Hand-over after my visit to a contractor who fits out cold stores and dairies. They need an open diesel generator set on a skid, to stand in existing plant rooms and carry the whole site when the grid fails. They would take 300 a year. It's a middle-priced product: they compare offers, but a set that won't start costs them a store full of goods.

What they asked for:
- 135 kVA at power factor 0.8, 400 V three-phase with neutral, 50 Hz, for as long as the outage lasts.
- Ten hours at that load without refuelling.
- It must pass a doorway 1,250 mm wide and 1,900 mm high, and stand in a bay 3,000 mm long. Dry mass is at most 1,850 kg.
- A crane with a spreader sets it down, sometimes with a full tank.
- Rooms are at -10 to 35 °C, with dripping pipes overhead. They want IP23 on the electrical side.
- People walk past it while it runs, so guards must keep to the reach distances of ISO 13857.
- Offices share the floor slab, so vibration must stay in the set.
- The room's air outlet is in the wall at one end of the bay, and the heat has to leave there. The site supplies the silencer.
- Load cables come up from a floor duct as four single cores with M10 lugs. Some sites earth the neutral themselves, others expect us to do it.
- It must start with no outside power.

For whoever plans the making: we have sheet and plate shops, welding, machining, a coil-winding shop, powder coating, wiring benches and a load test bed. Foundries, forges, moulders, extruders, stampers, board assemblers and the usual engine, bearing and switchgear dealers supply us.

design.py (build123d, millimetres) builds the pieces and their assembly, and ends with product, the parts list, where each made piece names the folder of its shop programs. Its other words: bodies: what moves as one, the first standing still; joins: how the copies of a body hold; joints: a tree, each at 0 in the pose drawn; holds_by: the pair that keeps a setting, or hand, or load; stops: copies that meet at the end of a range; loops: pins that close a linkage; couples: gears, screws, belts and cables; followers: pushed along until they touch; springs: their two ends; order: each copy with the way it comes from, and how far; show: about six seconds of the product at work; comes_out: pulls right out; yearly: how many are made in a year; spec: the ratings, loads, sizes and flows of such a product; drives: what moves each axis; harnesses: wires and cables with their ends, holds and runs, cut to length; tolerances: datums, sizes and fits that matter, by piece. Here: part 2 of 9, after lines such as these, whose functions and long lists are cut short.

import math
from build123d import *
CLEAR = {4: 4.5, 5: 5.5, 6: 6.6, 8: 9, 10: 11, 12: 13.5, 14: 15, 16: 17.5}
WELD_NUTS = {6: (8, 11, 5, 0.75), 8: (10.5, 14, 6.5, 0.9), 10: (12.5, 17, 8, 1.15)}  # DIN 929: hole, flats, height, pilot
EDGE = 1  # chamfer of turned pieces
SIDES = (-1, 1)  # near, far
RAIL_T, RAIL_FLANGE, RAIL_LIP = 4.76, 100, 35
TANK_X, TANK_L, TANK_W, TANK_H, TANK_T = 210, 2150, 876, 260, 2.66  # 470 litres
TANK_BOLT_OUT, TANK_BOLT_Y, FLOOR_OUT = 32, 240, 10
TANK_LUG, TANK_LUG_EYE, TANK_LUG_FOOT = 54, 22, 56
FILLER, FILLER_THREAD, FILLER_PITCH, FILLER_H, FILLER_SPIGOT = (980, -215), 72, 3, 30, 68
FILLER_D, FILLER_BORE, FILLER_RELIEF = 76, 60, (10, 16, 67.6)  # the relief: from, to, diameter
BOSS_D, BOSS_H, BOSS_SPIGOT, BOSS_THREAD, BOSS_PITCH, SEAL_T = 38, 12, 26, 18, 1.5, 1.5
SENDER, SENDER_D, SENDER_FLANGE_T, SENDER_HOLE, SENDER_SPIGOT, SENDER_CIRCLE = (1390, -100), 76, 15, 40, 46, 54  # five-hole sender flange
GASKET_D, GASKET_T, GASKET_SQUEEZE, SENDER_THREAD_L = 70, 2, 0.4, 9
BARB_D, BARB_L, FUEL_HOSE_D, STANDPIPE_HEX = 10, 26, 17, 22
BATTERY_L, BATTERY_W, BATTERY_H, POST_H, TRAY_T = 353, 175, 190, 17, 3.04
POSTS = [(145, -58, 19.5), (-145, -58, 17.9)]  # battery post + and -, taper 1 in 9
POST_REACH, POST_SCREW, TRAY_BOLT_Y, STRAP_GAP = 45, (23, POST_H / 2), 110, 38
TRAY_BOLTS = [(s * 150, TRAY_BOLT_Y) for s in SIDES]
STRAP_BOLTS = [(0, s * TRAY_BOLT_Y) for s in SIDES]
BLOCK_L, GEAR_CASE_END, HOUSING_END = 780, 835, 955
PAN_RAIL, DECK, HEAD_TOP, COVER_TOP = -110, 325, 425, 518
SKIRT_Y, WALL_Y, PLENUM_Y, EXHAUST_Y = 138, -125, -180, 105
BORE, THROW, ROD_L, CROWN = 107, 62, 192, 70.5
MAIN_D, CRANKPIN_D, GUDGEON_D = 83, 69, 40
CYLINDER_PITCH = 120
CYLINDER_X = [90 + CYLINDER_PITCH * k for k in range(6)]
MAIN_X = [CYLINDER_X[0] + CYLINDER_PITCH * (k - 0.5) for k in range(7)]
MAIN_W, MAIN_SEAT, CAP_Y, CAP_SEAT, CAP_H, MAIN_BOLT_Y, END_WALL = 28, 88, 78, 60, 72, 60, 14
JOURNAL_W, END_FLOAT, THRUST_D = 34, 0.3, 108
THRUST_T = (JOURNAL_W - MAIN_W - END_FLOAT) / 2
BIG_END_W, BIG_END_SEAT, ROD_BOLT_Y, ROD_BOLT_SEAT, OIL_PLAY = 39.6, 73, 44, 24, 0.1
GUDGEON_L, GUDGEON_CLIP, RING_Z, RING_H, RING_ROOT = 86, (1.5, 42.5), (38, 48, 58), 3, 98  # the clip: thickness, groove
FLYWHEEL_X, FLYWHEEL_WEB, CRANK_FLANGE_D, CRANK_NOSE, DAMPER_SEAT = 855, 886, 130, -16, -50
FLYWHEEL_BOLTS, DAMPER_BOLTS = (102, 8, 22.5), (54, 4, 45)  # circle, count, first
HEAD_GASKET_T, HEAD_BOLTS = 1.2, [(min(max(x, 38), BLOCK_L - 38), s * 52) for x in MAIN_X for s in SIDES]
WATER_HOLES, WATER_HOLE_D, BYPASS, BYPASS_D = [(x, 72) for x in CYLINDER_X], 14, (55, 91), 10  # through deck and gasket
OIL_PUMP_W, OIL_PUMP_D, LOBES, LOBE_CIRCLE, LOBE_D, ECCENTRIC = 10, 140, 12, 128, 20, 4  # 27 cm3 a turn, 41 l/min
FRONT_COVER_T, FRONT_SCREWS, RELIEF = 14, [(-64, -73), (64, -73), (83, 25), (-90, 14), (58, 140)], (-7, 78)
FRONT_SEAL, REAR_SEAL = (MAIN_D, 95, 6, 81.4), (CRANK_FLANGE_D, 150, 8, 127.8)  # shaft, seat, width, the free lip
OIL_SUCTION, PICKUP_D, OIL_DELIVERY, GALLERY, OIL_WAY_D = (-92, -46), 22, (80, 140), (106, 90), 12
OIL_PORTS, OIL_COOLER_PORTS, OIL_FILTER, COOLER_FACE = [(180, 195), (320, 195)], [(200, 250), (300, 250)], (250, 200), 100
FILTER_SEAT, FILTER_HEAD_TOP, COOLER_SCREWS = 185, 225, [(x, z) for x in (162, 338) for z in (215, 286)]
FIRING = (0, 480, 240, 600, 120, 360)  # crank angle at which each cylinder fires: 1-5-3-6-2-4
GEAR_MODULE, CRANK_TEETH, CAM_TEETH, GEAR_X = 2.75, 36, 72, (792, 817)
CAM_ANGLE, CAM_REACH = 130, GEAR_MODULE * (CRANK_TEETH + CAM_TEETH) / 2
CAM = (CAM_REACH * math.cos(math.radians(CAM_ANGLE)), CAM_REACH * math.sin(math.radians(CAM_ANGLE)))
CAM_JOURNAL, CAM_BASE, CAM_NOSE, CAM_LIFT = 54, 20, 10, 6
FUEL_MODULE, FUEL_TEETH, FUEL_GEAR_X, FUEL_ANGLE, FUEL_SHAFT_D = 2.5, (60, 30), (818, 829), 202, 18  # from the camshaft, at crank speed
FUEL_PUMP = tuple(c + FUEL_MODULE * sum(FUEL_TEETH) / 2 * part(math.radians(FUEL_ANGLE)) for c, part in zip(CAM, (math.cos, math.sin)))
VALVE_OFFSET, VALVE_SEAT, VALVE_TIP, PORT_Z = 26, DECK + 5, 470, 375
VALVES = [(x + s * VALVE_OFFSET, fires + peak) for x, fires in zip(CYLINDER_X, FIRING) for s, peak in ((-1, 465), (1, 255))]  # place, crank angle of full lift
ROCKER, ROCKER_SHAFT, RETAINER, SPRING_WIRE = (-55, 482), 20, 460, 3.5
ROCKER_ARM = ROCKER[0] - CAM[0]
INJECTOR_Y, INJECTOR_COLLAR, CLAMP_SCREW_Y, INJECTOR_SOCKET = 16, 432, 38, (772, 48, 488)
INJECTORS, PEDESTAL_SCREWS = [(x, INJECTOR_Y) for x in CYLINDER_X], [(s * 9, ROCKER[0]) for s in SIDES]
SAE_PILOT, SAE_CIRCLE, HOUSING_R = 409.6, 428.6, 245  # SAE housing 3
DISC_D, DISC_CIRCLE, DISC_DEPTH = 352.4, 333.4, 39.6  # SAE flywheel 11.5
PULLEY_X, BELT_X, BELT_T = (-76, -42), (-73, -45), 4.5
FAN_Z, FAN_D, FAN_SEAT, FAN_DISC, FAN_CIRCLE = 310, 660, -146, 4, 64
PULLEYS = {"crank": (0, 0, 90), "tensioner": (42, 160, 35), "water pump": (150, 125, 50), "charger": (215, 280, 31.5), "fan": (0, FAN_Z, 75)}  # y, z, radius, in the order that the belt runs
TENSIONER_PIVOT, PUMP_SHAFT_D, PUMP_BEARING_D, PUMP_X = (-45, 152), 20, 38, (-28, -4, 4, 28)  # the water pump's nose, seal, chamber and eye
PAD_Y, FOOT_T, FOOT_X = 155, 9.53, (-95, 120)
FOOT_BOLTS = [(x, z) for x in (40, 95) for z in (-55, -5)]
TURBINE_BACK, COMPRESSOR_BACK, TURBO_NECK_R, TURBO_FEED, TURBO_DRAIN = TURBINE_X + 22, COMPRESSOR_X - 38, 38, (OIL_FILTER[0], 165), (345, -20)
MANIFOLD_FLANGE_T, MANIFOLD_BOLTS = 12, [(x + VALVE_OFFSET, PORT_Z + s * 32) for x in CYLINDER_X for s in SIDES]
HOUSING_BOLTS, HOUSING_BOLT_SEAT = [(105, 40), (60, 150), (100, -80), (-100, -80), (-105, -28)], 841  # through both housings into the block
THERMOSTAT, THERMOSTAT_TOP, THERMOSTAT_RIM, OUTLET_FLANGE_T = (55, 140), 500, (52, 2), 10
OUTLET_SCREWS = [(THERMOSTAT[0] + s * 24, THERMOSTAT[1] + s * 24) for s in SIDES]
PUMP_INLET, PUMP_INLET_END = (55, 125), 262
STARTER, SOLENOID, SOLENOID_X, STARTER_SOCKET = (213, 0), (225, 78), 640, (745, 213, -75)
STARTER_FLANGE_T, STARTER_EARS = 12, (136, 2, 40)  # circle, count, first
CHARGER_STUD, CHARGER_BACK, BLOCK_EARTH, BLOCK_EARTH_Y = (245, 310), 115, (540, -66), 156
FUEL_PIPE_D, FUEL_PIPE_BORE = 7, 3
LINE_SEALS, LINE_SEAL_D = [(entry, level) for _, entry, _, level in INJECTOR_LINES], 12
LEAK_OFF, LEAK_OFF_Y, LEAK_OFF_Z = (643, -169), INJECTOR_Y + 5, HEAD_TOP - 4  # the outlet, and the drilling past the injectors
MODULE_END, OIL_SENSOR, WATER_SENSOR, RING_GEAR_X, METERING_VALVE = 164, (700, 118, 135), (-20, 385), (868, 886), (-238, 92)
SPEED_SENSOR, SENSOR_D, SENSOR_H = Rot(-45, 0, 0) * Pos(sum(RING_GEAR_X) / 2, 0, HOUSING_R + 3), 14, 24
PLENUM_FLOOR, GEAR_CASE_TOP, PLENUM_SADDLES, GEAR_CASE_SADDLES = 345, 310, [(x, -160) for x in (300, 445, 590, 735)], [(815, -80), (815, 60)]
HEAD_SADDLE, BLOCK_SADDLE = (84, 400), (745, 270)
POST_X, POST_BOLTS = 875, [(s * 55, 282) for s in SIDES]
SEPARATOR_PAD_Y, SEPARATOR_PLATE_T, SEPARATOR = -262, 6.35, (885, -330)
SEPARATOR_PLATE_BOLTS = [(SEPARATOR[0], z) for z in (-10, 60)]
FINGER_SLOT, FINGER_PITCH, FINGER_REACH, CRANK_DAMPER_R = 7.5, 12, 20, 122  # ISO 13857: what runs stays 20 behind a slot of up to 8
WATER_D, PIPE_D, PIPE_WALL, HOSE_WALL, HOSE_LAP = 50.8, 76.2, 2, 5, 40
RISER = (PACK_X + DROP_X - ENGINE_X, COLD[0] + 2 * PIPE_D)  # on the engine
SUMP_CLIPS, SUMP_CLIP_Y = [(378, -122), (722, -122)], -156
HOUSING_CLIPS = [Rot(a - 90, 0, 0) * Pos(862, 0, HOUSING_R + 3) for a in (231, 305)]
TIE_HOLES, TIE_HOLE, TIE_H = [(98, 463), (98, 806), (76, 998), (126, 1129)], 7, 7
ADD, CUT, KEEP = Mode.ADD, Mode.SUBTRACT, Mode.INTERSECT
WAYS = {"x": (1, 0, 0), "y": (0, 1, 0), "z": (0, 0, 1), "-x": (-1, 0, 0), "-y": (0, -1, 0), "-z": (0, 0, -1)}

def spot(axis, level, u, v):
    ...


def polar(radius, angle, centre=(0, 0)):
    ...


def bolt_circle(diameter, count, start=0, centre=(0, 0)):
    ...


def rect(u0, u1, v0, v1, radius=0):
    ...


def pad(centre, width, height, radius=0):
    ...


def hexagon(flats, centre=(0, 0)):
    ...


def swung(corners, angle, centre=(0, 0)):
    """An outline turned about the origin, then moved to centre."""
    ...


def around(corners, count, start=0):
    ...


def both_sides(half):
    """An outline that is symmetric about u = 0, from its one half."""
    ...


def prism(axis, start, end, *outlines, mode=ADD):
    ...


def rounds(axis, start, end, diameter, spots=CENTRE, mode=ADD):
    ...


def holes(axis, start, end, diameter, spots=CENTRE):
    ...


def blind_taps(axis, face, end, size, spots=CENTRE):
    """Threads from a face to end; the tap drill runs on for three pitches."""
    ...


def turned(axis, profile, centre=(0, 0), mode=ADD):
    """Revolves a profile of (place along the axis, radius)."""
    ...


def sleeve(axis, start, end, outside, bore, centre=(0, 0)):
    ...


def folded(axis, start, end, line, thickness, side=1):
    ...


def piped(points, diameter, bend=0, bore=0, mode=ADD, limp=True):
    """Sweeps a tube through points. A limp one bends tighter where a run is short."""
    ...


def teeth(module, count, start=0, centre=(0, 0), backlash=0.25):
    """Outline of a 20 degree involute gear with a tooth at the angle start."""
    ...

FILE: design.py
def make_tank_foot():
    with BuildPart() as foot:
        folded("y", -TANK_BOLT_Y - 40, TANK_BOLT_Y + 40, [(-55, 0), (0, 0), (0, 50)], TRAY_T)
        holes("z", 0, TRAY_T, CLEAR[10], [(-TANK_BOLT_OUT, s * TANK_BOLT_Y) for s in SIDES])
    return foot.part


def make_tank_lug():
    """The empty tank is lowered into the skid by two of these."""
    top = TANK_H - TANK_T
    with BuildPart() as lug:
        prism("y", -RAIL_T / 2, RAIL_T / 2, [(0, TANK_LUG_FOOT), (12, TANK_LUG_FOOT), (TANK_LUG, top - TANK_LUG, 20), (TANK_LUG, top, 20), (0, top)])
        holes("y", -RAIL_T / 2, RAIL_T / 2, TANK_LUG_EYE, [(TANK_LUG / 2, top - TANK_LUG / 2)])
    return lug.part


def make_tank_boss():
    with BuildPart() as boss:
        rounds("z", 0, BOSS_H, BOSS_D)
        chamfer(boss.edges().sort_by(Axis.Z)[-1], EDGE)
        rounds("z", -TANK_T, 0, BOSS_SPIGOT)
        holes("z", -TANK_T, BOSS_H, BOSS_THREAD)  # M18 x 1.5
    return boss.part


def make_sealing_ring():
    with BuildPart() as ring:
        sleeve("z", 0, SEAL_T, 24, BOSS_THREAD + 0.2)
    return ring.part


def make_filler_neck():
    shoulder, run_out, relief = FILLER_RELIEF
    with BuildPart() as neck:
        rounds("z", run_out, FILLER_H, FILLER_THREAD)
        chamfer(neck.edges().sort_by(Axis.Z)[-1], 2 * EDGE)
        rounds("z", shoulder, run_out, relief)
        rounds("z", 0, shoulder, FILLER_D)
        rounds("z", -TANK_T, 0, FILLER_SPIGOT)
        holes("z", -TANK_T, FILLER_H, FILLER_BORE)
    return neck.part


def make_filler_cap():
    """Origin on its gasket face."""
    with BuildPart() as cap:
        turned("z", [(-26, 39), (-26, 46), (-18, 46), (-16, 42), (12, 40, 6), (12, 0), (0, 0), (0, FILLER_THREAD / 2), (-14, FILLER_THREAD / 2), (-14, 39)])
        prism("z", -12, 14, *around(rect(37, 46, -5, 5, 3), 8))
    return cap.part


def make_tank_plug():
    with BuildPart() as plug:
        rounds("z", -12, 0, BOSS_THREAD)
        rounds("z", 0, 4, 25)
        prism("z", 4, 12, hexagon(17))
    return plug.part


def make_standpipe():
    depth = TANK_H + BOSS_H - 25
    with BuildPart() as pipe:
        rounds("z", -depth, -12, 12)
        rounds("z", -12, 0, BOSS_THREAD)
        prism("z", 0, STANDPIPE_HEX, hexagon(24))
        rounds("z", STANDPIPE_HEX, STANDPIPE_HEX + BARB_L, BARB_D)
        holes("z", -depth, STANDPIPE_HEX + BARB_L, 8)
    return pipe.part


def make_sender_flange():
    with BuildPart() as flange:
        rounds("z", 0, SENDER_FLANGE_T, SENDER_D)
        chamfer(flange.edges().sort_by(Axis.Z)[-1], EDGE)
        rounds("z", -TANK_T, 0, SENDER_SPIGOT)
        holes("z", -TANK_T, SENDER_FLANGE_T, SENDER_HOLE)
        blind_taps("z", SENDER_FLANGE_T, SENDER_FLANGE_T - SENDER_THREAD_L, 5, bolt_circle(SENDER_CIRCLE, 5))  # blind, so that no fuel creeps up the screws
    return flange.part


def make_sender_gasket():
    with BuildPart() as gasket:
        sleeve("z", 0, GASKET_T, GASKET_D, SENDER_HOLE)
        holes("z", 0, GASKET_T, CLEAR[5], bolt_circle(SENDER_CIRCLE, 5))
    return gasket.part


def make_level_sender():
    with BuildPart() as sender:
        turned("z", [(16, 0), (16, 18, 3), (3, 18), (3, 35), (0, 35), (0, 7), (-90, 7), (-90, 17), (-125, 17), (-125, 7), (-250, 7), (-250, 0)])
        holes("z", 0, 3, CLEAR[5], bolt_circle(SENDER_CIRCLE, 5))
    return sender.part


def make_battery_tray():
    half = BATTERY_L / 2 + TRAY_T
    with BuildPart() as tray:
        folded("y", -TRAY_BOLT_Y - 16, TRAY_BOLT_Y + 16, both_sides([(-half, 30), (-half, 0)]), TRAY_T)
        holes("z", 0, TRAY_T, CLEAR[8], TRAY_BOLTS + STRAP_BOLTS[1:])
        holes("z", 0, TRAY_T, WELD_NUTS[8][0], STRAP_BOLTS[:1])
    return tray.part


def make_battery_strap():
    with BuildPart() as strap:
        folded("x", -20, 20, both_sides([(TRAY_BOLT_Y + 15, STRAP_GAP), (BATTERY_W / 2, STRAP_GAP), (BATTERY_W / 2, BATTERY_H)]), TRAY_T, -1)
        holes("z", STRAP_GAP, STRAP_GAP + TRAY_T, CLEAR[8], STRAP_BOLTS)
    return strap.part


def make_strap_spacer():
    with BuildPart() as spacer:
        sleeve("z", 0, STRAP_GAP, 16, 8.4)
    return spacer.part


def make_battery():
    well = BATTERY_H - POST_H
    with BuildPart() as battery:
        prism("z", 0, BATTERY_H, pad((0, 0), BATTERY_L, BATTERY_W, 8))
        fillet(battery.edges().filter_by(Plane.XY), 5)
        prism("z", well, BATTERY_H, *[pad(post[:2], 110, 90, 8) for post in POSTS], mode=CUT)
        for x, y, foot in POSTS:
            turned("z", [(well, 0), (well, foot / 2), (BATTERY_H, (foot - POST_H / 9) / 2), (BATTERY_H, 0)], (x, y))
    return battery.part


# ======== Engine, bought complete: six cylinders in line, 6.7 litres, common rail, gears at the rear

def crankpin(cylinder):
    return polar(THROW, 90 - FIRING[cylinder])


def gudgeon_height(cylinder):
    y, z = crankpin(cylinder)
    return z + math.sqrt(ROD_L**2 - y**2)


def block_water_ways():
    """From the inlet to the pump's eye, from its chamber into the jacket, and up through the deck; the bypass comes back down."""
    pump = PULLEYS["water pump"][:2]
    nose, _, chamber, eye = PUMP_X
    turned("x", [(nose, 0), (nose, PUMP_BEARING_D / 2), (chamber, PUMP_BEARING_D / 2), (chamber, 47, 4), (eye, 47, 4), (eye, 24), (82, 24, 8), (82, 0)], pump, CUT)
    holes("y", pump[0], PUMP_INLET_END, WATER_D - 8, [PUMP_INLET])
    piped([(16, 128, 150), (16, 94, 178), (45, 66, 192)], 20, 20, mode=CUT)
    piped([(*BYPASS, DECK), (*BYPASS, 172), (BYPASS[0], *pump)], BYPASS_D, 20, mode=CUT)
    holes("z", 300, DECK, WATER_HOLE_D, WATER_HOLES)


def block_oil_ways():
    """From the pump to the cooler, from the filter to the gallery, and on to the main and cam bearings."""
    (out_x, level), (back_x, _), wall = *OIL_PORTS, COOLER_FACE - 9
    holes("x", 0, OIL_PUMP_W, OIL_PUMP_D + OIL_PLAY, [(0, -ECCENTRIC)])
    holes("x", 0, END_WALL, PICKUP_D, [OIL_SUCTION])
    holes("x", 0, 22, 8, FRONT_SCREWS)
    piped([(0, *OIL_DELIVERY), (out_x, *OIL_DELIVERY), (out_x, wall, 165), (out_x, wall, level), (out_x, COOLER_FACE + 10, level)], OIL_WAY_D, 8, mode=CUT)
    piped([(back_x, COOLER_FACE + 10, level), (back_x, wall, level), (back_x, wall, 130), (back_x, *GALLERY)], OIL_WAY_D, 8, mode=CUT)
    holes("x", MAIN_X[0] - 6, BLOCK_L, OIL_WAY_D + 2, [GALLERY])
    for x in MAIN_X:
        piped([(x, *GALLERY), (x, 0, 0)], 7, mode=CUT)
        piped([(x, *CAM), (x, 0, 0)], 5, mode=CUT)
    holes("z", OIL_SENSOR[2] - 20, OIL_SENSOR[2], SENSOR_D, [OIL_SENSOR[:2]])
    piped([(*OIL_SENSOR[:2], OIL_SENSOR[2] - 16), (OIL_SENSOR[0], *GALLERY)], 5, mode=CUT)
    prism("y", 72, COOLER_FACE, oil_cooler_outline(4), mode=CUT)
    holes("y", COOLER_FACE - 15, COOLER_FACE, 8, COOLER_SCREWS)
    holes("y", 120, SKIRT_Y, 20, [TURBO_DRAIN])


def make_engine_block():
    bores, walls, deck = [(x, 0) for x in CYLINDER_X], MAIN_X[1:-1], DECK - HEAD_GASKET_T
    pump = PULLEYS["water pump"][:2]
    with BuildPart() as block:
        prism("x", 0, BLOCK_L, [(-150, PAN_RAIL), (150, PAN_RAIL), (150, -92), (SKIRT_Y, -86), (SKIRT_Y, 40, 40), (COOLER_FACE, 150, 40), (COOLER_FACE, deck), (WALL_Y, deck), (WALL_Y, 185, 20), (-SKIRT_Y, 150, 20), (-SKIRT_Y, -86), (-150, -92)])
        prism("y", -147, 147, *[rect(x - 9, x + 9, -95, 30, 6) for x in walls])  # ribs at the main bearings
        prism("y", -145, -120, rect(270, 700, 66, 80, 6), rect(270, 700, 28, 36, 3))
        prism("y", -133, -120, *[rect(x - 48, x + 48, 195, 305, 30) for x in CYLINDER_X[2:]])  # swell of the water jacket
        rounds("y", -152, -120, 62, [(560, 135)])
        holes("y", -152, -142, 44, [(560, 135)])  # core plug
        rounds("y", -156, -120, 24, [(440, 132), (440, 108), (485, 115), (600, 130), (330, 110)])
        prism("y", -PAD_Y, PAD_Y, rect(20, 115, -75, 15, 10))
        rounds("y", 120, BLOCK_EARTH_Y, 28, [BLOCK_EARTH])
        rounds("x", PUMP_X[0], 95, 110, [pump])  # water pump
        prism("x", 0, 95, [(95, 125), (160, 172), (95, 202)])
        rounds("z", 75, OIL_SENSOR[2], 30, [OIL_SENSOR[:2]])
        prism("x", -7, 5, rect(96, pump[0], pump[1] - 62, pump[1] + 62, 8))
        rounds("y", pump[0], PUMP_INLET_END, WATER_D, [PUMP_INLET])
        prism("x", -38, 0, rect(-55, 55, 215, DECK - 1, 12))  # fan bracket
        rounds("x", -110, -38, 26, [(0, FAN_Z)])
        # water jacket, bores, crankcase and cam gallery
        prism("z", 175, 310, rect(15, BLOCK_L - 15, -74, 82, 40), mode=CUT)
        rounds("z", 175, 310, BORE + 16, bores)
        rounds("z", 268, 310, 38, HEAD_BOLTS)
        holes("z", 280, DECK, 14, HEAD_BOLTS)
        holes("z", 100, DECK, BORE, bores)
        for x in CYLINDER_X:
            prism("x", x - 46, x + 46, [(-124, PAN_RAIL), (124, PAN_RAIL), (124, 35), (70, 128), (-66, 128), (-72, 156), (-116, 156), (-124, 135)], mode=CUT)
        prism("x", END_WALL, BLOCK_L - END_WALL, both_sides([(124, PAN_RAIL), (124, -12), (CAP_Y, -12), (CAP_Y, 0)]), mode=CUT)  # register of the main caps
        holes("z", 0, 34, 14, [(x, s * MAIN_BOLT_Y) for x in MAIN_X for s in SIDES])
        holes("x", END_WALL, BLOCK_L - END_WALL, MAIN_SEAT)
        holes("x", 0, BLOCK_L, MAIN_D + OIL_PLAY)
        holes("x", 10, BLOCK_L, CAM_JOURNAL + 0.1, [CAM])
        holes("z", 150, DECK, 16.1, [(x, CAM[0]) for x, _ in VALVES])
        block_water_ways()
        block_oil_ways()
        holes("y", BLOCK_EARTH_Y - 22, BLOCK_EARTH_Y, 10, [BLOCK_EARTH])
        holes("y", COOLER_FACE - TIE_H, COOLER_FACE, 6, [BLOCK_SADDLE])
        holes("x", BLOCK_L - 24, BLOCK_L, 12, HOUSING_BOLTS)
        for side in SIDES:
            holes("y", side * PAD_Y, side * (PAD_Y - 26), 12, FOOT_BOLTS)
    return block.part


def make_main_cap():
    with BuildPart() as cap:
        prism("x", -MAIN_W / 2, MAIN_W / 2, both_sides([(CAP_Y, 0), (CAP_Y, -CAP_SEAT, 2), (43, -CAP_SEAT, 3), (30, -CAP_H, 12)]))
        holes("x", -MAIN_W / 2, MAIN_W / 2, MAIN_SEAT)
        holes("z", -CAP_H, 0, CLEAR[14], [(0, s * MAIN_BOLT_Y) for s in SIDES])
        holes("z", -CAP_H, 23 - CAP_H, 8)
    return cap.part


def half_ring(width, outside, bore):
    sleeve("x", -width / 2, width / 2, outside, bore)
    prism("z", 0, outside, pad((0, 0), 2 * width, 2 * outside), mode=KEEP)


def make_lower_main_shell():
    with BuildPart() as shell:
        half_ring(MAIN_W - 2, MAIN_SEAT, MAIN_D + OIL_PLAY)
    return shell.part


def make_upper_main_shell():
    """Its groove takes oil from the gallery and passes it to the crank and the camshaft."""
    with BuildPart() as shell:
        add(make_lower_main_shell())
        holes("x", -3, 3, MAIN_D + 2)
        for toward in (GALLERY, CAM):
            piped([(0, 0, 0), (0, *toward)], 5, mode=CUT)
    return shell.part


def make_thrust_washer():
    with BuildPart() as washer:
        half_ring(THRUST_T, THRUST_D, MAIN_SEAT)
    return washer.part


def make_lip_seal(shaft, seat, width, lip):
    r, rim = shaft / 2, seat / 2
    with BuildPart() as seal:
        turned("x", [(0, rim), (width, rim), (width, rim - 1.5), (1.5, rim - 1.5), (1.5, r + 2.5), (width - 1, r + 2.5), (width - 1, r + 1), (width - 2, lip / 2), (width - 2.5, lip / 2), (0, r + 1.5)])
    return seal.part


def make_head_gasket():
    faces = (DECK - HEAD_GASKET_T, DECK)
    with BuildPart() as gasket:
        prism("z", *faces, rect(0, BLOCK_L, WALL_Y, COOLER_FACE, 10))
        for diameter, spots in ((BORE + 2, [(x, 0) for x in CYLINDER_X]), (CLEAR[14], HEAD_BOLTS), (WATER_HOLE_D, WATER_HOLES), (BYPASS_D, [BYPASS]), (18, [(x, CAM[0]) for x, _ in VALVES])):
            holes("z", *faces, diameter, spots)
    return gasket.part


def make_cylinder_head():
    seats = [(x, 0) for x, _ in VALVES]
    exhausts, clamp_screws = [(x + VALVE_OFFSET, PORT_Z) for x in CYLINDER_X], [(x, CLAMP_SCREW_Y) for x in CYLINDER_X]
    inlets = lambda wall: [[(x - 38 - wall, -5), (x - 12 - wall, -70), (x - 12 - wall, WALL_Y), (x + 12 + wall, WALL_Y), (x + 12 + wall, -60), (x - 16 + wall, 5)] for x in CYLINDER_X]
    with BuildPart() as head:
        prism("z", DECK, HEAD_TOP, rect(0, BLOCK_L, WALL_Y, EXHAUST_Y, 10))
        prism("x", 20, BLOCK_L - 20, rect(PLENUM_Y, -100, PLENUM_FLOOR, HEAD_TOP, 8))  # inlet manifold
        turned("y", [(-120, 0), (-120, 40), (-212, 40, 28), (-212, 0)], (RISER[0], 384))
        rounds("y", PLENUM_Y - 7, PLENUM_Y, 16, [(x, z) for x in (275, 330, 530, 690, 740) for z in (362, 406)])
        prism("z", 345, HEAD_TOP, pad((THERMOSTAT[0], 135), 70, 80, 20))  # thermostat housing
        for start, y in ((-8, -70), (BLOCK_L, -120)):  # lifting eyes
            prism("x", start, start + 8, [(y - 10, 335), (y + 60, 335), (y + 35, 475, 30), (y - 45, 475, 30)])
            holes("x", start, start + 8, 34, [(y - 2, 445)])
        # water jacket round ports, guides, injectors and bolts
        floor, roof = DECK + 12, HEAD_TOP - 20
        prism("z", floor, roof, rect(14, BLOCK_L - 14, -76, 82, 12), mode=CUT)
        rounds("z", floor, roof, 26, HEAD_BOLTS)
        rounds("z", floor, roof, 46, seats)
        rounds("z", floor, roof, 20, INJECTORS)
        rounds("y", 0, EXHAUST_Y, 40, exhausts)
        prism("z", PORT_Z - 19, PORT_Z + 19, *inlets(5))
        # ports and guides
        prism("x", 30, BLOCK_L - 30, rect(PLENUM_Y + 8, -118, 355, HEAD_TOP - 8, 6), mode=CUT)
        holes("z", 385, HEAD_TOP, 44, [RISER])
        holes("z", DECK, VALVE_SEAT, 44, seats)
        holes("z", DECK, PORT_Z + 18, 36, seats)
        holes("z", DECK, HEAD_TOP, 8.06, seats)
        holes("y", 0, EXHAUST_Y, 30, exhausts)
        holes("y", EXHAUST_Y - 17, EXHAUST_Y, 8, MANIFOLD_BOLTS)
        prism("z", PORT_Z - 14, PORT_Z + 14, *inlets(0), mode=CUT)
        holes("z", DECK, HEAD_TOP, 16.1, [(x, CAM[0]) for x, _ in VALVES])
        holes("z", DECK, HEAD_TOP, 9, INJECTORS)
        holes("z", DECK, HEAD_TOP, CLEAR[14], HEAD_BOLTS)
        holes("z", DECK, floor, WATER_HOLE_D, WATER_HOLES)
        holes("z", HEAD_TOP - 17, HEAD_TOP, 8, clamp_screws + [(x + u, y) for x in CYLINDER_X for u, y in PEDESTAL_SCREWS])
        holes("z", 360, HEAD_TOP, WATER_D - 8, [THERMOSTAT])
        holes("z", HEAD_TOP - THERMOSTAT_RIM[1], HEAD_TOP, THERMOSTAT_RIM[0], [THERMOSTAT])
        holes("z", HEAD_TOP - 18, HEAD_TOP, 8, OUTLET_SCREWS)
        holes("y", 72, THERMOSTAT[1], 32, [(THERMOSTAT[0], 386)])
        piped([(*BYPASS, DECK), (*BYPASS, 354), (*THERMOSTAT, 364)], BYPASS_D, 10, mode=CUT)
        holes("x", BLOCK_L - 20, BLOCK_L, SENSOR_D, [WATER_SENSOR])
        holes("x", CYLINDER_X[0], CYLINDER_X[-1], FUEL_PIPE_BORE, [(LEAK_OFF_Y, LEAK_OFF_Z)])
        piped([(LEAK_OFF[0], LEAK_OFF_Y, LEAK_OFF_Z), (*LEAK_OFF, LEAK_OFF_Z), (*LEAK_OFF, HEAD_TOP + 4)], FUEL_PIPE_BORE - 0.5, 3, mode=CUT)
        holes("z", PLENUM_FLOOR, PLENUM_FLOOR + TIE_H, 6, PLENUM_SADDLES)
        holes("x", BLOCK_L - TIE_H, BLOCK_L, 6, [HEAD_SADDLE])
    return head.part


def make_water_outlet():
    with BuildPart() as outlet:
        prism("z", HEAD_TOP, HEAD_TOP + OUTLET_FLANGE_T, pad((THERMOSTAT[0], 135), 70, 80, 20))
        rounds("z", HEAD_TOP, THERMOSTAT_TOP, WATER_D, [THERMOSTAT])
        holes("z", HEAD_TOP, THERMOSTAT_TOP, WATER_D - 8, [THERMOSTAT])
        holes("z", HEAD_TOP, THERMOSTAT_TOP, CLEAR[8], OUTLET_SCREWS)
    return outlet.part


def make_thermostat():
    """Origin on its rim."""
    across, thick = THERMOSTAT_RIM
    with BuildPart() as thermostat:
        prism("x", -4, 4, both_sides([(5, 16), (19, 0), (19, -40, 3)]))  # bridge and stirrup
        prism("x", -4, 4, both_sides([(4, 14), (17.5, -1), (17.5, -38, 2)]), mode=CUT)
        sleeve("z", -thick, 0, across, 30)
        turned("z", [(15, 0), (15, 2), (-6, 2), (-6, 7), (-10, 7), (-10, 16.5), (-11.5, 16.5), (-11.5, 6), (-34, 6, 2), (-34, 0)])
        sleeve("z", -38, -11.5, 24, 20)  # return spring
    return thermostat.part


def make_water_pump_rotor():
    _, _, chamber, eye = PUMP_X
    with BuildPart() as rotor:
        turned("x", [(-70, 0), (-70, PUMP_SHAFT_D / 2), (chamber + 1, PUMP_SHAFT_D / 2), (chamber + 1, 42), (chamber + 5, 42), (chamber + 5, 12, 5), (chamber + 16, 9), (chamber + 16, 0)])
        prism("x", chamber + 5, eye - 1, *around([(19, 1.5), (31, -4, 25), (38, -16), (35.5, -17.5), (29, -6.5, 22), (18, -1.5)], 6))
    return rotor.part


def make_water_pump_bearing():
    with BuildPart() as bearing:
        sleeve("x", *PUMP_X[:2], PUMP_BEARING_D, PUMP_SHAFT_D + 0.06)
    return bearing.part


def make_water_pump_seal():
    """Its carbon nose bears on the impeller's back."""
    _, start, end, _ = PUMP_X
    with BuildPart() as seal:
        sleeve("x", start, end, PUMP_BEARING_D, PUMP_SHAFT_D + 2)
        sleeve("x", end, end + 1, PUMP_SHAFT_D + 8, PUMP_SHAFT_D + 2)
    return seal.part


def make_rocker_cover():
    seam = 468
    with BuildPart() as cover:
        prism("z", seam, COVER_TOP, rect(22, BLOCK_L - 22, -114, 76, 30))
        fillet(cover.edges().group_by(Axis.Z)[-1], 14)
        prism("z", HEAD_TOP, seam, rect(16, BLOCK_L - 16, -118, 82, 30))
        rounds("z", COVER_TOP, COVER_TOP + 7, 18, [(x, -20) for x in CYLINDER_X])
        prism("z", COVER_TOP, COVER_TOP + 18, [(*p, 8) for p in hexagon(52, (70, 30))])  # oil filler
        prism("z", HEAD_TOP, COVER_TOP - 8, rect(28, BLOCK_L - 28, -109, 70, 24), mode=CUT)
        prism("z", HEAD_TOP, seam - 8, rect(21, BLOCK_L - 21, -113, 77, 25), mode=CUT)
        holes("y", -120, -110, LINE_SEAL_D, LINE_SEALS)
        prism("x", BLOCK_L - 45, BLOCK_L, pad(INJECTOR_SOCKET[1:], 12, 8), mode=CUT)
    return cover.part


def make_sump():
    step, shallow, deep, wall = 405, -200, -280, 3
    side_view = lambda inset: [(12 + inset, PAN_RAIL), (12 + inset, shallow + inset, 34 - inset), (step + inset, shallow + inset, 30), (step + 28 + inset, deep + inset, 40 - inset), (735 - inset, deep + inset, 40 - inset), (750 - inset, PAN_RAIL)]
    with BuildPart() as room:
        prism("y", wall - SKIRT_Y, SKIRT_Y - wall, side_view(wall))
        fillet([e for e in room.edges() if abs(e.center().Y) > 100 and e.center().Z < PAN_RAIL - 1], 26 - wall)
    with BuildPart() as sump:
        prism("y", -SKIRT_Y, SKIRT_Y, side_view(0))
        fillet([e for e in sump.edges() if abs(e.center().Y) > 100 and e.center().Z < PAN_RAIL - 1], 26)
        prism("z", PAN_RAIL - 8, PAN_RAIL, rect(0, BLOCK_L, -153, 153, 15))
        prism("z", PAN_RAIL - 15, PAN_RAIL - 8, *[hexagon(10, (x, s * 146)) for x in range(150, BLOCK_L, 100) for s in SIDES])
        prism("z", deep - 9, deep, hexagon(22, (650, 0)))  # drain plug
        rounds("y", SUMP_CLIP_Y, -120, 16, SUMP_CLIPS)
        holes("y", SUMP_CLIP_Y, SUMP_CLIP_Y + 14, 6, SUMP_CLIPS)
        add(room.part, mode=CUT)
    return sump.part


def make_gear_housing():
    with BuildPart() as housing:
        prism("x", BLOCK_L, GEAR_CASE_END, [(-160, -130, 30), (160, -130, 30), (278, -55, 40), (278, 70, 40), (120, 200, 40), (100, GEAR_CASE_TOP, 20), (-200, GEAR_CASE_TOP, 70), (-255, 225, 40), (-255, 0, 60)])
        prism("x", BLOCK_L, BLOCK_L + 5, [(-140, 150, 10), (-140, 292, 10), (-192, 292, 50), (-240, 218, 30), (-240, 150, 10)], mode=CUT)
        for diameter, centre in ((216, CAM), (130, (0, 0)), (88, FUEL_PUMP)):
            holes("x", BLOCK_L + 8, GEAR_CASE_END - 5, diameter, [centre])
        holes("x", BLOCK_L, BLOCK_L + 8, FUEL_SHAFT_D + 2, [FUEL_PUMP])
        holes("z", GEAR_CASE_TOP - TIE_H, GEAR_CASE_TOP, 6, GEAR_CASE_SADDLES)
        holes("x", BLOCK_L, GEAR_CASE_END, MAIN_D + 1)
        holes("x", BLOCK_L, BLOCK_L + 8, CAM_JOURNAL + 1, [CAM])
        holes("x", BLOCK_L, BLOCK_L + 4, CAM_JOURNAL + 14, [CAM])
        holes("x", BLOCK_L, GEAR_CASE_END, 60, [STARTER])
        holes("x", BLOCK_L, BLOCK_L + 17, 8, bolt_circle(*STARTER_EARS, STARTER))
        holes("x", BLOCK_L, GEAR_CASE_END, CLEAR[12], HOUSING_BOLTS)
    return housing.part


def make_flywheel_housing():
    with BuildPart() as housing:
        turned("x", [(GEAR_CASE_END, 0), (GEAR_CASE_END, HOUSING_R, 14), (HOUSING_END, HOUSING_R), (HOUSING_END, 0)])
        prism("x", GEAR_CASE_END, POST_X, rect(-95, 95, 200, 310, 12))
        prism("y", SEPARATOR_PAD_Y, -SEPARATOR_PAD_Y, rect(845, 930, -45, 85, 12))
        holes("x", GEAR_CASE_END + 10, HOUSING_END, SAE_PILOT)  # SAE housing 3
        holes("x", HOUSING_END - 24, HOUSING_END, 10, bolt_circle(SAE_CIRCLE, 12, 15))
        holes("x", GEAR_CASE_END, GEAR_CASE_END + 10, CRANK_FLANGE_D + 4)
        holes("x", GEAR_CASE_END + 10 - REAR_SEAL[2], GEAR_CASE_END + 10, REAR_SEAL[1])
        holes("x", GEAR_CASE_END, 900, 50, [STARTER])
        holes("x", GEAR_CASE_END, HOUSING_BOLT_SEAT, CLEAR[12], HOUSING_BOLTS)
        holes("x", HOUSING_BOLT_SEAT, FLYWHEEL_X, 30, HOUSING_BOLTS)
        holes("x", POST_X - 28, POST_X, 12, POST_BOLTS)
        holes("y", SEPARATOR_PAD_Y, SEPARATOR_PAD_Y + 22, 10, SEPARATOR_PLATE_BOLTS)
        with Locations(HOUSING_CLIPS):
            Cylinder(9, 6, align=(Align.CENTER, Align.CENTER, Align.MAX))
            Hole(3, 14)
        with Locations(SPEED_SENSOR):
            Cylinder(14, 6, align=(Align.CENTER, Align.CENTER, Align.MAX))
            Hole(SENSOR_D / 2, 50)
    return housing.part


def key_section(shaft):
    return pad((0, shaft / 2 - 1), 8, 7)


def make_crankshaft():
    web = [(THROW + 42, -42, 40), (THROW + 42, 42, 40), (0, 52), (-45, 82, 10), (-92, 36, 50), (-92, -36, 50), (-45, -82, 10), (0, -52)]
    with BuildPart() as crank:
        turned("x", [(CRANK_NOSE, 0), (CRANK_NOSE, MAIN_D / 2), (GEAR_CASE_END + 1, MAIN_D / 2), (GEAR_CASE_END + 1, CRANK_FLANGE_D / 2), (FLYWHEEL_X, CRANK_FLANGE_D / 2), (FLYWHEEL_X, 0)])
        for start, end in ((1, OIL_PUMP_W - 1), GEAR_X):  # keys of the oil pump and the gear
            prism("x", start, end, key_section(MAIN_D))
        prism("y", -50, 50, *[pad((x, 0), 40, 100) for x in CYLINDER_X], mode=CUT)
        for k, x in enumerate(CYLINDER_X):
            rounds("x", x - 20, x + 20, CRANKPIN_D, [crankpin(k)])
            for side in SIDES:
                prism("x", x + side * 20, x + side * (CYLINDER_PITCH - JOURNAL_W) / 2, swung(web, 90 - FIRING[k]))
            piped([(MAIN_X[k], *polar(MAIN_D / 2 + 2, 180 - FIRING[k])), (x, *crankpin(k)), (x, *polar(CRANKPIN_D / 2 + 2, 180 - FIRING[k], crankpin(k)))], 6, 8, mode=CUT)  # oil to the pin
        holes("x", GEAR_CASE_END + 1, FLYWHEEL_X, 12, bolt_circle(*FLYWHEEL_BOLTS))
        holes("x", CRANK_NOSE, CRANK_NOSE + 22, 12, bolt_circle(*DAMPER_BOLTS))
    return crank.part


def make_crank_gear():
    with BuildPart() as gear:
        prism("x", *GEAR_X, teeth(GEAR_MODULE, CRANK_TEETH, CAM_ANGLE))
        holes("x", *GEAR_X, MAIN_D)
        prism("x", *GEAR_X, key_section(MAIN_D), mode=CUT)
    return gear.part


def make_cam_gear():
    with BuildPart() as gear:
        prism("x", *GEAR_X, teeth(GEAR_MODULE, CAM_TEETH, CAM_ANGLE + 180 + 180 / CAM_TEETH))
        holes("x", *GEAR_X, CAM_JOURNAL)
        prism("x", *GEAR_X, key_section(CAM_JOURNAL), mode=CUT)
    return gear.part


def make_fuel_drive_gear():
    with BuildPart() as gear:
        prism("x", *FUEL_GEAR_X, teeth(FUEL_MODULE, FUEL_TEETH[0], FUEL_ANGLE))
        holes("x", *FUEL_GEAR_X, CAM_JOURNAL)
        prism("x", *FUEL_GEAR_X, key_section(CAM_JOURNAL), mode=CUT)
    return gear.part


def make_fuel_pump_gear():
    """With the pump's shaft."""
    with BuildPart() as gear:
        prism("x", *FUEL_GEAR_X, teeth(FUEL_MODULE, FUEL_TEETH[1], FUEL_ANGLE + 180 + 180 / FUEL_TEETH[1]))
        rounds("x", 716, FUEL_GEAR_X[0], FUEL_SHAFT_D)
    return gear.part

def make_camshaft():
    reach = CAM_BASE + CAM_LIFT - CAM_NOSE
    flank = math.degrees(math.acos((CAM_BASE - CAM_NOSE) / reach))
    apex = CAM_BASE / math.cos(math.radians(flank))
    heel = (apex + CAM_BASE) / math.tan(math.radians(flank))
    lobe = [(apex, 0, CAM_NOSE), (-CAM_BASE, heel, CAM_BASE), (-CAM_BASE, -heel, CAM_BASE)]
    with BuildPart() as shaft:
        rounds("x", 18, GEAR_X[1], 34)
        for x in CYLINDER_X:
            rounds("x", x - 72, x - 48, CAM_JOURNAL)
        rounds("x", CYLINDER_X[-1] + 48, FUEL_GEAR_X[1], CAM_JOURNAL)
        rounds("x", BLOCK_L + 0.1, BLOCK_L + 3.9, CAM_JOURNAL + 12)  # thrust flange, between block and gear housing
        prism("x", GEAR_X[0], FUEL_GEAR_X[1], key_section(CAM_JOURNAL))
        for x, peak in VALVES:
            prism("x", x - 9, x + 9, swung(lobe, 90 + peak / 2))
    return shaft.part


def cam_lift(peak):
    return max(0, (CAM_BASE + CAM_LIFT - CAM_NOSE) * math.cos(math.radians(peak / 2)) + CAM_NOSE - CAM_BASE)


def rocker_tilt(lift):
    return -math.degrees(math.asin(lift / ROCKER_ARM))


def valve_drop(lift):
    return -lift * ROCKER[0] / ROCKER_ARM


def make_push_rod():
    """With its flat tappet."""
    foot = CAM[1] + CAM_BASE
    with BuildPart() as rod:
        turned("z", [(foot, 0), (foot, 14), (foot + 5, 14), (foot + 7, 8), (foot + 65, 8), (foot + 65, 5), (VALVE_TIP - 16, 5), (VALVE_TIP - 10, 8), (VALVE_TIP, 8), (VALVE_TIP, 0)])
    return rod.part


def make_rocker():
    """Origin on its shaft."""
    with BuildPart() as rocker:
        prism("x", -6, 6, [(-ROCKER_ARM, -8), (0, -13), (-ROCKER[0], -8), (-ROCKER[0], 11), (0, 19), (-ROCKER_ARM, 11)])
        rounds("x", -8, 8, 2 * (ROCKER[1] - VALVE_TIP), [(-ROCKER_ARM, 0), (-ROCKER[0], 0)])
        rounds("x", -10, 10, 32)
        holes("x", -10, 10, ROCKER_SHAFT + 0.06)
    return rocker.part


def make_rocker_pedestal():
    reach = VALVE_OFFSET + 10.1
    with BuildPart() as pedestal:
        prism("x", 10.1 - VALVE_OFFSET, VALVE_OFFSET - 10.1, [(ROCKER[0] - 20, HEAD_TOP), (ROCKER[0] + 20, HEAD_TOP), (ROCKER[0] + 16, ROCKER[1] + 16, 10), (ROCKER[0] - 16, ROCKER[1] + 16, 10)])
        turned("x", both_sides([(reach + 2, 0), (reach + 2, 13), (reach, 13), (reach, ROCKER_SHAFT / 2)]), ROCKER)
        holes("z", HEAD_TOP, ROCKER[1] + 16, 8.4, PEDESTAL_SCREWS)
        prism("y", ROCKER[0] - 20, ROCKER[0] + 20, rect(-4, 4, 435, 455, 3.5), mode=CUT)  # the injector's line passes here
    return pedestal.part


def make_valve():
    """With its spring retainer."""
    with BuildPart() as valve:
        turned("z", [(VALVE_SEAT - 4, 0), (VALVE_SEAT - 4, 21), (VALVE_SEAT, 21), (VALVE_SEAT, 17), (VALVE_SEAT + 5, 4, 8), (RETAINER, 4), (RETAINER, 15), (RETAINER + 3, 15), (RETAINER + 3, 4), (VALVE_TIP, 4), (VALVE_TIP, 0)])
    return valve.part


def make_valve_spring(drop):
    turns, rise = 5, RETAINER - drop - HEAD_TOP - SPRING_WIRE
    coil = Edge.make_helix(rise / turns, rise, 12.5, (0, 0, SPRING_WIRE / 2))
    with BuildPart() as spring:
        sweep(Face(Wire.make_circle(SPRING_WIRE / 2, Plane(coil @ 0, z_dir=coil % 0))), coil, is_frenet=True)
    return spring.part


def make_injector():
    collar = INJECTOR_COLLAR
    with BuildPart() as injector:
        turned("z", [(DECK, 0), (DECK, 4.5), (HEAD_TOP, 4.5), (HEAD_TOP, 13), (collar, 13), (collar, 10), (468, 10), (468, 13), (500, 13, 3), (500, 0)])
        holes("z", DECK, 452, 2)
        turned("z", rect(LEAK_OFF_Z - 1.5, LEAK_OFF_Z + 1.5, 3.5, 5), mode=CUT)  # gathers the leak-off
        prism("y", -10, 0, rect(-1.5, 1.5, 438, 452), mode=CUT)
    return injector.part


def make_injector_clamp():
    """Its fork bears on the injector's collar, its heel on the head."""
    with BuildPart() as clamp:
        prism("x", -12, 12, [(INJECTOR_Y + 2, INJECTOR_COLLAR), (50, INJECTOR_COLLAR, 2), (50, HEAD_TOP), (56, HEAD_TOP), (56, INJECTOR_COLLAR + 6, 4), (INJECTOR_Y + 2, INJECTOR_COLLAR + 6)])
        holes("z", HEAD_TOP, INJECTOR_COLLAR + 6, 20.4, [(0, INJECTOR_Y)])
        holes("z", HEAD_TOP, INJECTOR_COLLAR + 6, CLEAR[8], [(0, CLAMP_SCREW_Y)])
    return clamp.part


def make_injector_carrier():
    """Moulded round the injectors' leads, with their socket outside the rocker cover."""
    end, y, z = INJECTOR_SOCKET
    with BuildPart() as carrier:
        prism("x", CYLINDER_X[0] - 6, end, pad((y, z), 12, 8))
        prism("y", INJECTOR_Y + 13, y, *[pad((x, z), 12, 8) for x in CYLINDER_X])
        prism("x", BLOCK_L - 22, end, pad((y, z), 38, 24, 4))
    return carrier.part


def big_end_half():
    """The half above the split."""
    rounds("x", -BIG_END_W / 2, BIG_END_W / 2, 92)
    prism("x", -13, 13, pad((0, 0), 2 * ROD_BOLT_Y + 16, 2 * ROD_BOLT_SEAT + 4, 5))
    prism("z", -60, 0, pad((0, 0), 60, 120), mode=CUT)


def make_connecting_rod():
    """Origin in the big end."""
    with BuildPart() as rod:
        prism("x", -11, 11, both_sides([(20, 30), (14, ROD_L - 15)]))
        for side in SIDES:
            prism("x", side * 4, side * 11, rect(-9, 9, 58, ROD_L - 38, 8), mode=CUT)
        big_end_half()
        rounds("x", -16, 16, 56, [(0, ROD_L)])
        holes("x", -20, 20, BIG_END_SEAT)
        holes("x", -20, 20, GUDGEON_D + 0.06, [(0, ROD_L)])
        holes("z", 0, ROD_BOLT_SEAT, 10, [(0, s * ROD_BOLT_Y) for s in SIDES])
    return rod.part


def make_rod_cap():
    bolts = [(0, s * ROD_BOLT_Y) for s in SIDES]
    with BuildPart() as cap:
        big_end_half()
        holes("x", -20, 20, BIG_END_SEAT)
        holes("z", 0, ROD_BOLT_SEAT, 10.5, bolts)
        holes("z", ROD_BOLT_SEAT, 50, 17, bolts)
    return cap.part


def make_rod_shell():
    with BuildPart() as shell:
        half_ring(BIG_END_W - 6, BIG_END_SEAT, CRANKPIN_D + OIL_PLAY)
    return shell.part


def make_piston():
    """Origin in the pin."""
    land, skirt, root = BORE / 2 - 0.5, BORE / 2 - 0.05, RING_ROOT / 2
    grooves = [p for z in RING_Z for p in ((z, land), (z, root), (z + RING_H, root), (z + RING_H, land))]
    with BuildPart() as piston:
        turned("z", [(-30, 48), (-30, skirt), (30, skirt), (30, land), *grooves, (CROWN, land), (CROWN, 32), (CROWN - 20, 32, 8), (CROWN - 8, 0), (-26, 0), (-26, 48, 2)])
        prism("z", -30, 34, pad((0, 0), 33, 88, 8), mode=CUT)
        holes("x", -BORE / 2, BORE / 2, GUDGEON_D)
        for side in SIDES:
            holes("x", side * GUDGEON_L / 2, side * (GUDGEON_L / 2 + GUDGEON_CLIP[0]), GUDGEON_CLIP[1])
    return piston.part


def make_piston_ring():
    with BuildPart() as ring:
        sleeve("z", 0, RING_H, BORE - 0.1, RING_ROOT + 1)
        prism("z", 0, RING_H, rect(0, BORE, -0.2, 0.2), mode=CUT)
    return ring.part


def make_gudgeon_pin():
    with BuildPart() as pin:
        sleeve("x", -GUDGEON_L / 2, GUDGEON_L / 2, GUDGEON_D, GUDGEON_D / 2)
    return pin.part


def make_gudgeon_clip():
    thickness, groove = GUDGEON_CLIP
    with BuildPart() as clip:
        sleeve("x", 0, thickness, groove, groove - 8)
        prism("x", 0, thickness, rect(-4, 4, -groove, 0), mode=CUT)
    return clip.part


def make_flywheel():
    floor = HOUSING_END - DISC_DEPTH
    with BuildPart() as wheel:
        turned("x", [(FLYWHEEL_X, 0), (FLYWHEEL_X, 186), (floor + 9, 190), (floor + 9, DISC_D / 2), (floor, DISC_D / 2), (floor, 150), (FLYWHEEL_WEB, 145), (FLYWHEEL_WEB, 0)])  # SAE flywheel 11.5
        prism("x", *RING_GEAR_X, [polar(r, 360 * (k + part) / 127) for k in range(127) for r, part in ((191, 0), (198, 0.38), (198, 0.62))])  # starter ring
        holes("x", floor - 24, floor, 10, bolt_circle(DISC_CIRCLE, 8))
        holes("x", FLYWHEEL_X, FLYWHEEL_WEB, CLEAR[12], bolt_circle(*FLYWHEEL_BOLTS))
    return wheel.part


def pulley(name):
    radius = PULLEYS[name][2]
    turned("x", [(PULLEY_X[0], 0), (PULLEY_X[0], radius + 3), (BELT_X[0] - 1, radius + 3), (BELT_X[0] - 1, radius), (BELT_X[1] + 1, radius), (BELT_X[1] + 1, radius + 3), (PULLEY_X[1], radius + 3), (PULLEY_X[1], 0)])


def make_crank_pulley():
    with BuildPart() as wheel:
        pulley("crank")
        turned("x", [(PULLEY_X[1], 0), (PULLEY_X[1], CRANK_DAMPER_R, 4), (CRANK_NOSE, CRANK_DAMPER_R, 4), (CRANK_NOSE, 0)])  # viscous damper
        holes("x", PULLEY_X[0], DAMPER_SEAT, 150)
        holes("x", DAMPER_SEAT, CRANK_NOSE, CLEAR[12], bolt_circle(*DAMPER_BOLTS))
    return wheel.part


def make_fan_hub():
    with BuildPart() as hub:
        pulley("fan")
        rounds("x", FAN_SEAT, PULLEY_X[0], 90)
        rounds("x", FAN_SEAT - FAN_DISC, FAN_SEAT, 25.4)
        holes("x", -110.1, PULLEY_X[1], 26.06)
        holes("x", FAN_SEAT, FAN_SEAT + 26, 10, bolt_circle(FAN_CIRCLE, 4))
    return hub.part


def make_pump_pulley():
    with BuildPart() as wheel:
        pulley("water pump")
        holes("x", -70, PULLEY_X[1], PUMP_SHAFT_D)
    return wheel.part


def make_charger_pulley():
    with BuildPart() as wheel:
        pulley("charger")
        holes("x", -70.1, PULLEY_X[1], 17.06)
    return wheel.part


def make_tensioner_pulley():
    with BuildPart() as wheel:
        pulley("tensioner")
        holes("x", -70.1, PULLEY_X[1], 17.06)
    return wheel.part


def make_tensioner():
    """A spring in the case swings the arm up against the belt's back, and keeps 300 N in the slack span."""
    idler = PULLEYS["tensioner"][:2]
    heading = math.degrees(math.atan2(idler[1] - TENSIONER_PIVOT[1], idler[0] - TENSIONER_PIVOT[0]))
    with BuildPart() as tensioner:
        turned("x", [(-38, 0), (-38, 32, 5), (0, 32), (0, 0)], TENSIONER_PIVOT)
        prism("x", -38, -24, swung(rect(0, math.dist(idler, TENSIONER_PIVOT) + 15, -15, 15, 14), heading, TENSIONER_PIVOT))
        rounds("x", -70, -38, 17, [idler])
        prism("x", -44, -38, hexagon(15, TENSIONER_PIVOT))
    return tensioner.part


def belt_loop(lift):
    """The face inside a line that runs lift above the belt's driving side. Wraps: crank 220, tensioner 197, water pump 144, charger 87, fan 107 degrees."""
    wheels = [(y, z, -r - BELT_T if name == "tensioner" else r) for name, (y, z, r) in PULLEYS.items()]
    leaves = [math.degrees(math.atan2(b[1] - a[1], b[0] - a[0]) - math.acos((a[2] - b[2]) / math.dist(a[:2], b[:2]))) for a, b in zip(wheels, wheels[1:] + wheels[:1])]
    wraps = [[spot("x", BELT_X[0], *polar(r + lift, leaves[k - 1] + part * ((leaves[k] - leaves[k - 1]) % math.copysign(360, r)), (y, z))) for part in (0, 0.5, 1)] for k, (y, z, r) in enumerate(wheels)]
    return Face(Wire([edge for k, wrap in enumerate(wraps) for edge in (Edge.make_line(wraps[k - 1][2], wrap[0]), Edge.make_three_point_arc(*wrap))]))


def make_belt():
    with BuildPart() as belt:
        extrude(belt_loop(BELT_T), BELT_X[1] - BELT_X[0], dir=WAYS["x"])
        extrude(belt_loop(0), BELT_X[1] - BELT_X[0], dir=WAYS["x"], mode=CUT)  # section 8PK
    return belt.part


def make_charging_alternator():
    centre = PULLEYS["charger"][:2]
    with BuildPart() as case:
        turned("x", [(-70, 0), (-70, 8.5), (-38, 8.5), (-38, 30), (-25, 66, 10), (25, 66), (25, 69), (60, 69), (60, 66), (CHARGER_BACK, 66, 14), (CHARGER_BACK, 0)], centre)
        vents = [swung(rect(60, 70, -4, 4), angle, centre) for angle in range(-120, 121, 15)]
        prism("x", 4, 22, *vents, mode=CUT)
        prism("x", 64, 96, *vents, mode=CUT)
        prism("x", 0, 85, rect(100, 165, 255, 295))
        prism("x", -7, 0, rect(92, centre[0], centre[1] - 74, centre[1] + 74, 8))  # bracket
        rounds("x", CHARGER_BACK, CHARGER_BACK + 18, 10, [CHARGER_STUD])
    return case.part


def make_starter():
    with BuildPart() as starter:
        turned("x", [(560, 0), (560, 50, 12), (720, 50), (730, 56), (BLOCK_L, 56), (BLOCK_L, 30), (GEAR_CASE_END, 30), (GEAR_CASE_END, 8), (895, 8), (895, 0)], STARTER)
        turned("x", [(SOLENOID_X, 0), (SOLENOID_X, 32, 6), (765, 32, 6), (765, 0)], SOLENOID)
        rounds("x", SOLENOID_X - 22, SOLENOID_X, 10, [SOLENOID])
        prism("x", BLOCK_L - STARTER_FLANGE_T, BLOCK_L, swung(pad((0, 0), STARTER_EARS[0] + 22, 26, 11), STARTER_EARS[2], STARTER))
        holes("x", BLOCK_L - STARTER_FLANGE_T, BLOCK_L, CLEAR[8], bolt_circle(*STARTER_EARS, STARTER))
        prism("z", STARTER_SOCKET[2], -40, pad(STARTER_SOCKET[:2], 50, 40, 5))  # start relay with a 15 A fuse
        prism("x", 846, 864, teeth(3, 11, 0, STARTER))
    return starter.part


def make_oil_pickup():
    """With its strainer in the sump's well, and a stay to the fifth main cap."""
    level, well, mouth, stay = -150, 585, -262, MAIN_X[4]
    line = [(2, *OIL_SUCTION), (32, *OIL_SUCTION), (32, OIL_SUCTION[0], level), (200, 0, level), (well, 0, level), (well, 0, mouth + 16)]
    with BuildPart() as pickup:
        piped(line, PICKUP_D, 35)
        turned("z", [(mouth, 0), (mouth, 50, 2), (mouth + 10, 50, 4), (mouth + 26, 13), (mouth + 26, 0)], (well, 0))
        prism("y", -8, 8, [(stay - 10, -CAP_H), (stay + 13, -CAP_H, 5), (stay + 13, level), (stay + 10, level), (stay + 10, -CAP_H - 3, 2), (stay - 10, -CAP_H - 3)])
        turned("z", [(mouth + 1.5, 0), (mouth + 1.5, 48), (mouth + 9, 48), (mouth + 24, 13), (mouth + 24, 0)], (well, 0), CUT)
        piped(line, PICKUP_D - 3, 35, mode=CUT)
        holes("z", -CAP_H - 3, -CAP_H, CLEAR[8], [(stay, 0)])
        prism("z", mouth, mouth + 1.5, *[pad((well, y), 64, 2) for y in range(-30, 31, 6)], mode=CUT)
    return pickup.part


def make_inner_oil_rotor():
    """Keyed to the crank's nose; its outline rolls on the outer rotor's round lobes."""
    def flank(angle):
        lobe, swing = (Vector(0, *polar(*p)) for p in ((LOBE_CIRCLE / 2, angle), (ECCENTRIC, LOBES * angle - 90)))
        return Vector(OIL_PLAY / 2, 0, 0) + lobe + swing - (lobe + swing * LOBES).normalized() * (LOBE_D / 2 + OIL_PLAY)
    steps = 24 * (LOBES - 1)
    outline = Edge.make_spline([flank(360 * k / steps) for k in range(steps)], periodic=True)
    with BuildPart() as rotor:
        extrude(Face(Wire(outline)), OIL_PUMP_W - OIL_PLAY, dir=WAYS["x"])
        holes("x", 0, OIL_PUMP_W, MAIN_D)
        prism("x", 0, OIL_PUMP_W, key_section(MAIN_D), mode=CUT)
    return rotor.part


def make_outer_oil_rotor():
    faces = (OIL_PLAY / 2, OIL_PUMP_W - OIL_PLAY / 2)
    with BuildPart() as rotor:
        sleeve("x", *faces, LOBE_CIRCLE + 2 * LOBE_D, LOBE_CIRCLE - LOBE_D + 4 * ECCENTRIC + 1)
        rounds("x", *faces, LOBE_D, bolt_circle(LOBE_CIRCLE, LOBES))
        rounds("x", *faces, OIL_PUMP_D, mode=KEEP)
    return rotor.part
